We need a rectifier diode that bolts to a heat sink by its own stud, for the firms that build battery chargers and workshop welders. They buy 85 A, 600 V parts with the anode on the stud, and want a second supplier. Plan on 300,000 a year. It has to cost us no more than about €1.50 complete, or we won't win the business.

It must drop into their existing sinks and cables, so the DO-5 outline is fixed: a 1/4-28 UNF-2A stud 10.72 to 11.51 mm long, through a 6.5 to 6.8 mm hole; a hexagon 16.95 to 17.45 mm across flats, which they hold with an 11/16 inch socket from above; and a terminal eye 6.1 to 6.7 mm wide with a 3.8 to 4.1 mm hole, its tip at most 25.4 mm above the sink. Fitters tighten the nut to 3.4 N m. The cable may pull the eye with 90 N straight out or 20 N sideways. They allow 0.35 K/W from junction to case, and expect it to survive one 60 Hz half-cycle of 1.8 kA. It sits in a clean enclosure, but the air gets damp and it goes from -40 °C to a 150 °C junction, over and over, for 15 years. Keep at least 3 mm between the terminal and the case on the outside, through air and along surfaces.

We're set up like any power semiconductor packager: machining, metal forming, moulding, dispensing, plating, controlled-atmosphere furnaces, several kinds of welding and a clean assembly room. Chips, ceramics, glass, castings, plastics and special alloys can be bought in.

# The design

The outline fixes both ends of this diode. What is left to me is the 25 mm between them, where 85 A and about 100 W (1.2 V × 85 A) must pass, damp must not, and a brittle chip must feel neither the nut nor the cable.

**Keeping damp off the chip**

A moulded plastic body is the cheapest case, but plastic lets water vapour through, and 15 years of damp is long enough for it to reach the chip's edge. So I want metal and glass or ceramic all round. A ceramic insulator needs metallised bands and a brazed joint at each. A pressed glass ring fuses straight to metal in one furnace pass, and the €1.50 decides for glass.

I put the glass in the top of a steel cap. Steel shrinks about 13 ppm/K and soda-lime glass 9, so the cap squeezes the ring as both cool. The squeeze needs metal: I estimate 75 MPa at the rim, which on a 5.25 mm radius asks 75 × 5.25 / 2.25 = 175 MPa of a rim 2.25 mm wide. The cap's 0.8 mm wall alone would see 490 MPa, too much for soft steel. So the cap has a thin wall and a thick rim. It is cold-formed from C10C, then turned where it meets the glass and the weld.

The glass is 10.5 mm outside and 3.1 mm inside: 3.7 mm of surface against the 3 mm asked.

**Getting 100 W down**

The base is one piece: stud, 17.3 mm hexagon, and a boss with a well for the chip. Turned from hexagon bar it would start as 259 mm² × 15.4 mm, or 36 g of copper alloy, for a part of about 9 g. At this volume and price I head it cold, roll the thread, and turn only the seat and the chip's nest.

Pure copper conducts best but is soft after heating. The nut's 3.4 N m gives 3.4 / (0.2 × 0.00635) = 2,680 N. On the thread's core of 21.5 mm² that is 125 MPa, or about 150 with the twist. CuCr1Zr should still yield at about 300 MPa after a short braze.

The chip is bought: 9 mm round, 0.3 mm thick, with a 30° bevelled edge that spreads the field. A smaller one is cheaper, but the resistance of the layers under it rises as its area falls, and I have little to spare. Soldered straight to copper, it would face a difference in growth of 9 mm × 14 ppm/K × 190 K = 0.024 mm at every full cycle. On molybdenum that drops to about 0.003 mm, so it sits between two molybdenum discs. The lower, 9.4 × 0.5 mm, costs only 0.5 / (0.138 × 69) = 0.05 K/W. The upper, 7 × 0.8 mm, stays 0.48 mm inside the bevel all round.

With 0.05 mm solder layers and 2.6 mm of copper below the nest, I estimate 0.29 to 0.31 K/W in all. Silicone poured into the 12 mm well covers the chip's edge. It stops 0.2 mm below the well's rim.

**Getting 85 A up without pushing on the chip**

The simplest conductor is a straight 2 mm copper lead from disc to terminal. Over 7 mm and 150 K it grows about 4 µm more than the steel round it. At 39 kN/mm, over its 9.3 mm up to the crimp, that is about 160 N on the chip, each cycle. A strap of soft copper, 6 × 0.5 mm and folded to an S, is far softer: I estimate 0.35 to 0.77 kN/mm, so 1.5 to 3 N. It also yields at about 8 N (6 × 0.5² / 4 × 50 MPa / 2.45 mm), which caps the push when the terminal is crimped.

The price is current density. An average of 85 A in half-waves heats like a steady 134 A (85 × π/2), which is about 45 A/mm² in the strap and 43 in the lead. That is high, but both are short and cooled at their ends. One 1.8 kA half-cycle at 60 Hz is 13,500 A²s and warms the strap by about 11 K.

**A terminal that seals before it conducts**

One open copper tube through the glass, flattened on the lead at the end, would save a piece. But copper shrinks 17 ppm/K: a 3.1 mm tube draws in about 0.011 mm more than its hole in the glass over 450 K, and tends to pull away. The flattening would also have to be gas-tight, and I would learn whether it is only on a finished diode.

So I split the jobs. A short tube of alloy 52, about half nickel and half iron, sits in the glass and carries no current. Above the glass it flares to a cup, in which a copper lug is brazed, its end 0.5 mm clear of the glass. The lug's socket is blind and ends 2 mm below the eye's hole, so the crimp on the lead is a contact and not a seal. The lug is CuCr1Zr too, because it goes through the glass furnace and pure copper would come out soft; a hold at 480 °C hardens this alloy again, to an estimated 200 MPa of yield.

I take the 20 N at the upper edge of the eye's hole, 23 mm above the seat, square to the flat. Just above the glass the lever is 12.3 mm and the tube sees 130 MPa, where I expect the soft alloy to yield at about 250. In the lug's round post it is 100 MPa. At the crease where the 1 mm flat begins it is about 190 MPa, where coining should raise the yield to about 350.

Kovar, the better-known sealing alloy, would crack this glass. It shrinks only about 5 ppm/K, so the glass would grip it all round, but along the tube the glass would want to shorten and couldn't. I estimate 90 MPa of tension there, which is too much for glass. Alloy 52 shrinks about 10 ppm/K, 1 more than the glass, so along the tube it presses the glass instead, by about 90 × 1/4 = 22 MPa. Across, it draws in 3.1 mm × 1 ppm/K × 450 K = 0.0014 mm more than its hole. The cap's squeeze would close that hole by about 0.007 mm, so the glass still grips.

**Closing it cold**

The cap can't be brazed to the base with the chip inside, because the heat would melt the solder. A resistance weld is over in a moment, but copper carries current and heat away too well to weld to steel. So a steel ring, 17 mm outside and 0.8 mm thick, is silver-brazed round the boss first, by induction so that the stud is hot for only seconds. The cap's flange has a pointed ridge 0.4 mm high, which melts down to 0.15 mm and closes the circle. Ring and flange stay at 17 mm, inside the flats, so the socket passes. The glass begins more than 4 mm above the flange, away from the weld.

The order follows:

1. Braze the ring to the base, then turn seat and nest. Aside, braze the lead to the strap.
2. Solder discs, chip and strap in one furnace pass; pour and cure the silicone.
3. Aside, braze the lug in the tube and fuse the glass in one pass, which saves a furnace run. Test this header for leaks.
4. Lower the header over the lead, weld it in dry nitrogen, and crimp the lug.

**Where it stands**

- **Stud, hexagon, eye:** met, with 11.2 mm (10.72 to 11.51), 17.3 mm (16.95 to 17.45), and an eye 6.5 mm wide (6.1 to 6.7) with a 4 mm hole (3.8 to 4.1). The thread, 6.35 mm at most, passes the sink's 6.5 mm hole.
- **Socket from above:** met. With the cap 0.2 mm off centre on the boss, hexagon and flange together span 17.35 mm, against the socket's 17.46.
- **Tip height:** met as drawn, with 24.8 mm against 25.4. I allow 0.05 mm each for base, ring, weld, cap and tube, 0.1 mm for the seal and 0.2 mm for the lug, which the crimp stretches. That is 0.55 mm in all, so the tip reaches 25.35 mm at worst; a lug drawn at 25.4 mm could pass the limit by the whole sum. The 0.2 mm is my guess, so the stretch must be measured on trial crimps before release; if it varies more, the lug must start shorter. Above the eye's hole 1.8 mm of copper is left, which the 90 N bends to about 110 MPa, against the 200 it should stand.
- **3 mm outside:** met, 3.7 mm over the glass and 3.4 mm through air from cup to cap. That suits a clean enclosure, not open gear.
- **3.4 N m:** the stud holds by calculation, at half the estimated yield. Too much torque dishes the base and cracks the chip, so how flat the base stays at 3.4 N m is to be tested.
- **Cable loads:** tube and lug hold by calculation, on estimated yields; the glass, the brazes and the weld are to be tested.
- **0.35 K/W:** to be tested. Solder layers may grow to about 0.08 mm before the margin is gone.
- **85 A, 600 V, 1.8 kA:** to be tested. Beside the eye only 2.3 mm² of copper is left, so the cable's lug must cover it. Whether the lugs on their existing cables do is still to be asked of the buyers.
- **Damp and cycling for 15 years:** to be tested. By calculation the tube presses the glass along its length and the cap squeezes it all round. Whether glass, weld and solder last through the cycles, and the case stays tight, only cycling and leak tests can show. Outside, the steel cap and ring are nickel-plated against rust, which the damp test must bear out.
- **€1.50:** not costed. Headed parts, pressed glass and the shared furnace passes serve it. Before release it needs prices for the chip and the other bought parts, and the time of each step at 300,000 a year, which must also show that our lines can keep up.

The case is live at the stud's potential and makes the sink live too, so the sink must be insulated from earth and guarded against touch.

design.py (build123d, millimetres) builds the pieces and their assembly, and ends with product, the parts list, where each made piece names the folder of its shop programs. Its other words: bodies: what moves as one, the first standing still; joins: how the copies of a body hold; order: each copy with the way it comes from, and how far; stands: false if it is held, hung or bolted down; mounted: what a wall, door or bench holds; set: formed after fitting; part_of: the larger machine; in_place: wound, tied or threaded where it sits; yearly: how many are made in a year; spec: the ratings, loads, sizes and flows of such a product; tools: tool points with their payload; fills: oil, gas, sand, potting or vacuum in a vessel, not drawn.

FILE: design.py
"""Stud rectifier diode, 85 A, 600 V, anode on the stud, in a hermetic DO-5 case."""
from math import radians, tan

from build123d import *


# Base; heights count from its seat
THREAD_D, PITCH = 6.35, 25.4 / 28  # 1/4-28 UNF-2A, at its basic size
STUD_L, NECK_L, TIP_CHAMFER, ROOT_R = 11.2, 1.6, 0.6, 0.3  # DO-203AB stud
NECK_D = 5.68  # the blank that the thread is rolled on: plated, its pitch diameter lies within class 2A's 5.652 to 5.735
HEX_AF, HEX_H, CORNER_D = 17.3, 2.4, 19.4  # DO-203AB hexagon, for an 11/16 inch spanner
SEAT_D, SEAT_CHAMFER, TOP_CHAMFER = 16.8, 0.45, 0.65
BOSS_D, BOSS_Z, WELL_D, BOSS_CHAMFER = 13, 4.2, 12, 0.1  # centres ring and cap, and dams the silicone
FLOOR_Z, NEST_D, NEST_Z = 2.9, 9.5, 2.6  # the well's floor, and the nest in it that centres the lower disc

# Weld ring and cap
RING_D, RING_T, RING_EDGE_R = 17, 0.8, 0.2
RING_BORE = BOSS_D + 0.2  # braze gap
CAP_D, CAP_TOP_Z, CAP_EDGE_R = 15, 10.9, 0.4
FLANGE_T, FLANGE_CHAMFER = 0.7, 0.15
RIDGE_D, RIDGE_W, RIDGE_H = 15.8, 0.8, 0.15  # the weld ridge as the weld leaves it
POINT_H, POINT_ANGLE = 0.4, 84  # the same ridge as it is turned
CAP_BORE = 13.4
CAP_Z = HEX_H + RING_T
CAP_H = CAP_TOP_Z - CAP_Z

# Compression seal: all the glass lies under the cap's rim, where the steel squeezes it
GLASS_D, GLASS_T, LEAD_IN = 10.5, 2.2, 0.2
GLASS_Z = CAP_TOP_Z - LEAD_IN - GLASS_T
ROOF_H = GLASS_Z - CAP_Z

# Soldered stack
LOWER_D, LOWER_T = 9.4, 0.5
DIE_D, DIE_T, DIE_BEVEL = 9, 0.3, 30
UPPER_D, UPPER_T = 7, 0.8  # its edge and its solder stay clear of the die's bevel
COAT_Z = 4  # level of the silicone, above the die and under the strap
DIE_TOP_D = DIE_D - 2 * DIE_T / tan(radians(DIE_BEVEL))
DIE_Z = NEST_Z + LOWER_T
UPPER_Z = DIE_Z + DIE_T
STRAP_Z = UPPER_Z + UPPER_T

# S-shaped strap: it takes up the lead's growth, and the push of the crimp
STRAP_W, STRAP_T, STRAP_R, ARM_L = 6, 0.5, 0.4, 1.8  # inside radius; from the axis to each bend
STRAP_H = 3 * STRAP_T + 4 * STRAP_R
LEAD_Z = STRAP_Z + STRAP_H

# Terminal lug: its blind socket is crimped on the lead below the eye, so the crimp has nothing to seal
POST_D = 3.1
POST_Z, SOCKET_D, SOCKET_Z, SKIN = 11.2, 2.2, 17, 0.25  # lower end; the socket's bore, its end and its wall in the flat
SHOULDER_Z, CREASE_Z, EYE_Z, TIP_Z = 13.5, 15.7, 21, 24.8  # the tip may reach 25.4; the tolerances below it add up to 0.55
SHOULDER_W, CREASE_W, EYE_W, TIP_W = 2.5, 4.8, 6.5, 5.6  # the flat's width at those heights
FLAT_T, FLAT_EDGE_R, EYE_D = 1, 0.45, 4  # DO-203AB eyelet
SHOULDER = (0, 0, 0), (0.4, 0.1, 0.08), (0.75, 0.4, 0.45), (1, 0.8, 1.1)  # shares of rise, spread and squeeze from round to flat
EYE_TURN = 67  # degrees from a corner of the hexagon
LEAD_D, FOOT_D, FOOT_T = 2, 3.6, 0.7

# Terminal tube: sealing alloy in the glass; the cup that seats the lug stands clear of it, as copper shrinks more
TUBE_D, TUBE_BORE, TUBE_Z = 3.1, 2.4, GLASS_Z
CUP_D, CUP_L, FLARE_Z = 3.8, 0.9, 10.8
CUP_BORE = POST_D + 0.1  # braze gap

UP = (Align.CENTER, Align.CENTER, Align.MIN)


def make_base():
    with BuildPart() as base:
        with BuildSketch(Plane.XZ) as section:
            Polygon((0, -STUD_L), (THREAD_D / 2 - TIP_CHAMFER, -STUD_L), (THREAD_D / 2, TIP_CHAMFER - STUD_L),
                    (THREAD_D / 2, -NECK_L - PITCH / 4), (NECK_D / 2, -NECK_L), (NECK_D / 2, 0),
                    (SEAT_D / 2, 0), (CORNER_D / 2, SEAT_CHAMFER), (CORNER_D / 2, HEX_H - TOP_CHAMFER), (RING_D / 2, HEX_H),
                    (BOSS_D / 2, HEX_H), (BOSS_D / 2, BOSS_Z), (WELL_D / 2, BOSS_Z), (WELL_D / 2, FLOOR_Z),
                    (NEST_D / 2, FLOOR_Z), (NEST_D / 2, NEST_Z), (0, NEST_Z), align=None)
            fillet(section.vertices().sort_by_distance((NECK_D / 2, 0))[0], ROOT_R)
            chamfer(section.vertices().group_by(Axis.Y)[-1], BOSS_CHAMFER)
        revolve(axis=Axis.Z)
        with BuildSketch():
            RegularPolygon(HEX_AF / 2, 6, major_radius=False)
        extrude(amount=STUD_L, both=True, mode=Mode.INTERSECT)
    return base.part


def make_weld_ring():
    with BuildPart() as ring:
        Cylinder(RING_D / 2, RING_T, align=UP)
        fillet(ring.edges().sort_by(Axis.Z)[-1], RING_EDGE_R)
        Hole(RING_BORE / 2)
    return ring.part


def make_lower_disc():
    with BuildPart() as disc:
        Cylinder(LOWER_D / 2, LOWER_T, align=UP)
    return disc.part


def make_die():
    """The wide face is the P side."""
    with BuildPart() as die:
        Cone(DIE_D / 2, DIE_TOP_D / 2, DIE_T, align=UP)
    return die.part


def make_upper_disc():
    with BuildPart() as disc:
        Cylinder(UPPER_D / 2, UPPER_T, align=UP)
    return disc.part


def make_edge_coating():
    """Fills the well round the stack; heights count from the seat."""
    with BuildPart() as coating:
        with BuildSketch(Plane.XZ):
            Polygon((LOWER_D / 2, FLOOR_Z), (WELL_D / 2, FLOOR_Z), (WELL_D / 2, COAT_Z), (UPPER_D / 2, COAT_Z), (UPPER_D / 2, UPPER_Z),
                    (DIE_TOP_D / 2, UPPER_Z), (DIE_D / 2, DIE_Z), (LOWER_D / 2, DIE_Z), align=None)
        revolve(axis=Axis.Z)
    return coating.part


def make_strap():
    with BuildPart() as strap:
        with BuildSketch(Plane.XZ):
            with BuildLine():
                foot = Line((0, STRAP_T / 2), (ARM_L, STRAP_T / 2))
                bend = JernArc(foot @ 1, foot % 1, STRAP_R + STRAP_T / 2, 180)
                middle = Line(bend @ 1, (-ARM_L, STRAP_H / 2))
                back = JernArc(middle @ 1, middle % 1, STRAP_R + STRAP_T / 2, -180)
                Line(back @ 1, (0, STRAP_H - STRAP_T / 2))
            trace(line_width=STRAP_T)
        extrude(amount=STRAP_W / 2, both=True)
        with Locations(Location((0, 0, 0), 90), Location((0, 0, STRAP_H - STRAP_T), -90)):
            Cylinder(STRAP_W / 2, STRAP_T, arc_size=180, align=None)
    return strap.part


def make_cap(welded=True):
    """Until it is welded, its ridge is pointed and stands higher."""
    point_w = 2 * POINT_H * tan(radians(POINT_ANGLE / 2))
    squashed = [(-RIDGE_W / 2 - RIDGE_H, 0), (-RIDGE_W / 2, RIDGE_H), (RIDGE_W / 2, RIDGE_H), (RIDGE_W / 2 + RIDGE_H, 0)]
    pointed = [(-point_w / 2, 0), (0, POINT_H), (point_w / 2, 0)]
    with BuildPart() as cap:
        with BuildSketch(Plane.XZ) as section:
            Polygon((CAP_BORE / 2, RIDGE_H), *[(RIDGE_D / 2 + r, RIDGE_H - h) for r, h in (squashed if welded else pointed)],
                    (RING_D / 2, RIDGE_H), (RING_D / 2, RIDGE_H + FLANGE_T), (CAP_D / 2, RIDGE_H + FLANGE_T), (CAP_D / 2, CAP_H),
                    (GLASS_D / 2, CAP_H), (GLASS_D / 2, ROOF_H), (CAP_BORE / 2, ROOF_H), align=None)
            for corner, size in ((RING_D / 2, RIDGE_H + FLANGE_T), FLANGE_CHAMFER), ((GLASS_D / 2, CAP_H), LEAD_IN):
                chamfer(section.vertices().sort_by_distance(corner)[0], size)
            for corner in (CAP_D / 2, CAP_H), (CAP_BORE / 2, ROOF_H):
                fillet(section.vertices().sort_by_distance(corner)[0], CAP_EDGE_R)
        revolve(axis=Axis.Z)
    return cap.part


def make_glass_bead():
    """As fused."""
    with BuildPart() as bead:
        Cylinder(GLASS_D / 2, GLASS_T, align=UP)
        Hole(TUBE_D / 2)
    return bead.part


def make_terminal_tube():
    """Heights count from the seat."""
    with BuildPart() as tube:
        with BuildSketch(Plane.XZ):
            Polygon((TUBE_BORE / 2, TUBE_Z), (TUBE_D / 2, TUBE_Z), (TUBE_D / 2, FLARE_Z), (CUP_D / 2, POST_Z), (CUP_D / 2, POST_Z + CUP_L),
                    (CUP_BORE / 2, POST_Z + CUP_L), (CUP_BORE / 2, POST_Z), (TUBE_BORE / 2, POST_Z), align=None)
        revolve(axis=Axis.Z)
    return tube.part


def crimp(d, inset, top):
    """A round of diameter d from the shoulder up to `top`, as the crimp leaves it, `inset` under the lug's skin."""
    t = FLAT_T - 2 * inset
    with BuildPart() as crimped:
        for rise, spread, squeeze in SHOULDER:
            with BuildSketch(Plane.XY.offset(SHOULDER_Z + rise * (CREASE_Z - inset / 2 - SHOULDER_Z))):
                Ellipse((d + spread * (CREASE_W - 2 * inset - d)) / 2, (d - squeeze * (d - t)) / 2)
        loft()
        with BuildSketch(Plane.XZ):
            with BuildLine():
                edge = Spline((SHOULDER_W / 2 - inset, SHOULDER_Z), (CREASE_W / 2 - inset, CREASE_Z),
                              (EYE_W / 2 - inset, EYE_Z), (TIP_W / 2 - inset, TIP_Z))
                mirror(edge, Plane.YZ)
                for end in edge @ 0, edge @ 1:
                    Line(end, (-end.X, end.Y))
            make_face()
        flat = extrude(amount=t / 2, both=True, mode=Mode.PRIVATE)
        add(flat.fillet(FLAT_EDGE_R - inset, flat.edges().filter_by(GeomType.BSPLINE)))
        split(bisect_by=Plane.XY.offset(top), keep=Keep.BOTTOM)
    return crimped.part


def make_terminal_lug():
    """Heights count from the seat."""
    with BuildPart() as lug:
        with Locations((0, 0, POST_Z)):
            Cylinder(POST_D / 2, SHOULDER_Z - POST_Z, align=UP)
            Cylinder(SOCKET_D / 2, SHOULDER_Z - POST_Z, align=UP, mode=Mode.SUBTRACT)
        add(crimp(POST_D, 0, TIP_Z))
        add(crimp(SOCKET_D, SKIN, SOCKET_Z), mode=Mode.SUBTRACT)
        with Locations(Plane.XZ.shift_origin((0, 0, EYE_Z))):
            Hole(EYE_D / 2)
    return lug.part


def make_inner_lead():
    """Heights count from the seat."""
    with BuildPart() as lead:
        with Locations((0, 0, LEAD_Z)):
            Cylinder(FOOT_D / 2, FOOT_T, align=UP)
            Cylinder(LEAD_D / 2, SHOULDER_Z - LEAD_Z, align=UP)
        add(crimp(LEAD_D, SKIN, SOCKET_Z))
    return lead.part


def above_seat(z, turn=0):
    return Location((0, 0, STUD_L + z), (0, 0, turn))


if __name__ == "__main__":
    assembly = Compound(children=[
        above_seat(0) * make_base(),  # Base-1
        above_seat(HEX_H) * make_weld_ring(),  # Weld ring-1
        above_seat(NEST_Z) * make_lower_disc(),  # Lower disc-1
        above_seat(DIE_Z) * make_die(),  # Die-1
        above_seat(UPPER_Z) * make_upper_disc(),  # Upper disc-1
        above_seat(STRAP_Z) * make_strap(),  # Strap-1
        above_seat(0, EYE_TURN) * make_inner_lead(),  # Inner lead-1
        above_seat(0) * make_edge_coating(),  # Edge coating-1
        above_seat(CAP_Z) * make_cap(),  # Cap-1
        above_seat(GLASS_Z) * make_glass_bead(),  # Glass bead-1
        above_seat(0) * make_terminal_tube(),  # Terminal tube-1
        above_seat(0, EYE_TURN) * make_terminal_lug(),  # Terminal lug-1
    ])

product = {
    "name": "Stud rectifier diode 85 A 600 V, DO-5",
    "yearly": 300000,
    "pieces": {
        "Base": {"folder": "base", "material": "copper CuCr1Zr", "finish": "nickel",
                 "threads": [{"male": True, "d": THREAD_D, "pitch": PITCH, "from": [0, 0, -STUD_L], "to": [0, 0, -NECK_L - PITCH / 2]}]},
        "Weld ring": {"folder": "weld_ring", "material": "steel DC01", "finish": "nickel"},
        "Lower disc": {"folder": "lower_disc", "material": "molybdenum", "finish": "nickel"},
        "Die": {"bought": f"silicon rectifier diode chip 600 V 85 A 100 W, {DIE_D} x {DIE_T}, nickel-gold faces",
                "material": "crystal silicon", "finish": "dark grey", "grams": 0.04},
        "Upper disc": {"folder": "upper_disc", "material": "molybdenum", "finish": "nickel"},
        "Strap": {"folder": "strap", "material": "copper OFHC", "finish": "silver"},
        "Inner lead": {"folder": "inner_lead", "material": "copper OFHC", "finish": "silver", "set": True},
        "Edge coating": {"folder": "edge_coating", "material": "silicone", "finish": "white rubber"},
        "Cap": {"folder": "cap", "material": "cold-heading steel C10C", "finish": "nickel", "set": True},
        "Glass bead": {"folder": "glass_bead", "material": "soda-lime glass", "finish": "dark green glass"},  # a sealing grade, 9 ppm/K against the cap's 13 and the tube's 10
        "Terminal tube": {"folder": "terminal_tube", "material": "nickel alloy 52", "finish": "nickel"},
        "Terminal lug": {"folder": "terminal_lug", "material": "copper CuCr1Zr", "finish": "nickel", "set": True},
    },
    "bodies": {"diode": ["Base-1"]},
    "joins": [
        # No soft solder: a silver braze by induction, 10 s at 680 C, before seat and nest are turned. It over-ages the stud
        # to some 300 MPa of yield, twice what the nut asks
        ["Weld ring-1", "Base-1", "solder"],
        ["Inner lead-1", "Strap-1", "braze"],  # silver-copper; the furnace leaves both soft
        # Lead-indium-silver, all four in one furnace pass, in a split graphite jig that the well centres; the foils aren't drawn
        ["Lower disc-1", "Base-1", "solder"],
        ["Die-1", "Lower disc-1", "solder"],
        ["Upper disc-1", "Die-1", "solder"],
        ["Strap-1", "Upper disc-1", "solder"],
        # No separate glue: the silicone cures in place and adheres
        *[["Edge coating-1", wetted, "glue"] for wetted in ("Base-1", "Lower disc-1", "Die-1", "Upper disc-1")],
        # Copper-germanium, at 980 C in the furnace pass that fuses the glass; a hold at 480 C then anneals the glass,
        # and ages the lug to some 200 MPa of yield, twice what the cable asks
        ["Terminal lug-1", "Terminal tube-1", "braze"],
        # No welds: two glass-to-metal seals, fused in a graphite jig in a furnace
        ["Glass bead-1", "Cap-1", "weld"],
        ["Glass bead-1", "Terminal tube-1", "weld"],
        ["Cap-1", "Weld ring-1", "weld"],  # ring projection weld
        ["Terminal lug-1", "Inner lead-1", "crimp"],  # copper on copper: the current bypasses the tube
    ],
    "order": [
        {"group": "stud", "steps": [{"put": ["Base-1"]}, {"put": ["Weld ring-1"], "from": [0, 0, 1], "travel": 5}]},
        {"group": "lead", "steps": [{"put": ["Strap-1"]}, {"put": ["Inner lead-1"], "from": [0, 0, 1], "travel": 5}]},
        {"put": ["@stud"]},
        {"put": ["Lower disc-1"], "from": [0, 0, 1], "travel": 5},
        {"put": ["Die-1"], "from": [0, 0, 1], "travel": 5},
        {"put": ["Upper disc-1"], "from": [0, 0, 1], "travel": 5},
        {"put": ["@lead"], "from": [0, 0, 1], "travel": 5},
        {"put": ["Edge coating-1"], "in_place": "poured"},
        {"group": "terminal", "steps": [{"put": ["Terminal tube-1"]}, {"put": ["Terminal lug-1"], "from": [0, 0, 1], "travel": 5}]},
        {"group": "header", "steps": [
            {"put": ["Cap-1"]},
            {"put": ["Glass bead-1"], "from": [0, 0, 1], "travel": 5},
            {"put": ["@terminal"], "from": [0, 0, 1], "travel": 6}]},
        {"put": ["@header"], "from": [0, 0, 1], "travel": 25},
    ],
    "fills": [{"in": "Cap-1", "of": "dry nitrogen gas", "litres": 0.00055}],
    "stands": False,
    "mounted": ["Base-1"],  # by the user's nut and lock washer, through a heat sink
    "part_of": "rectifier of a welder or battery charger",  # which gives the fuse, the guard and the earth; the case is live
    "spec": {
        # Peak reverse volts, average amps, and one surge at 60 Hz; it runs at 50 Hz as well
        "volts": 600, "amps": 85, "hz": 60, "ka": 1.8, "watts_lost": 100, "cooling": "conduction through the seat to a heat sink",
        "grams": 16, "size": [CORNER_D, HEX_AF, STUD_L + TIP_Z],
        "mates": [["Base-1", "1/4-28"], ["Base-1", "DO-5 seat"], ["Terminal lug-1", "DO-5 eyelet"]],
        "swap": {"pull": [0, 0, 1], "grip": "Base-1", "live": False, "tools": True},
        "loads": [{"on": "Terminal lug-1", "newtons": 90, "way": [0, 0, 1], "at": [0, 0, STUD_L + EYE_Z + EYE_D / 2]},
                  {"on": "Terminal lug-1", "newtons": 20, "way": [1, 0, 0], "at": [0, 0, STUD_L + EYE_Z + EYE_D / 2]}],
    },
}
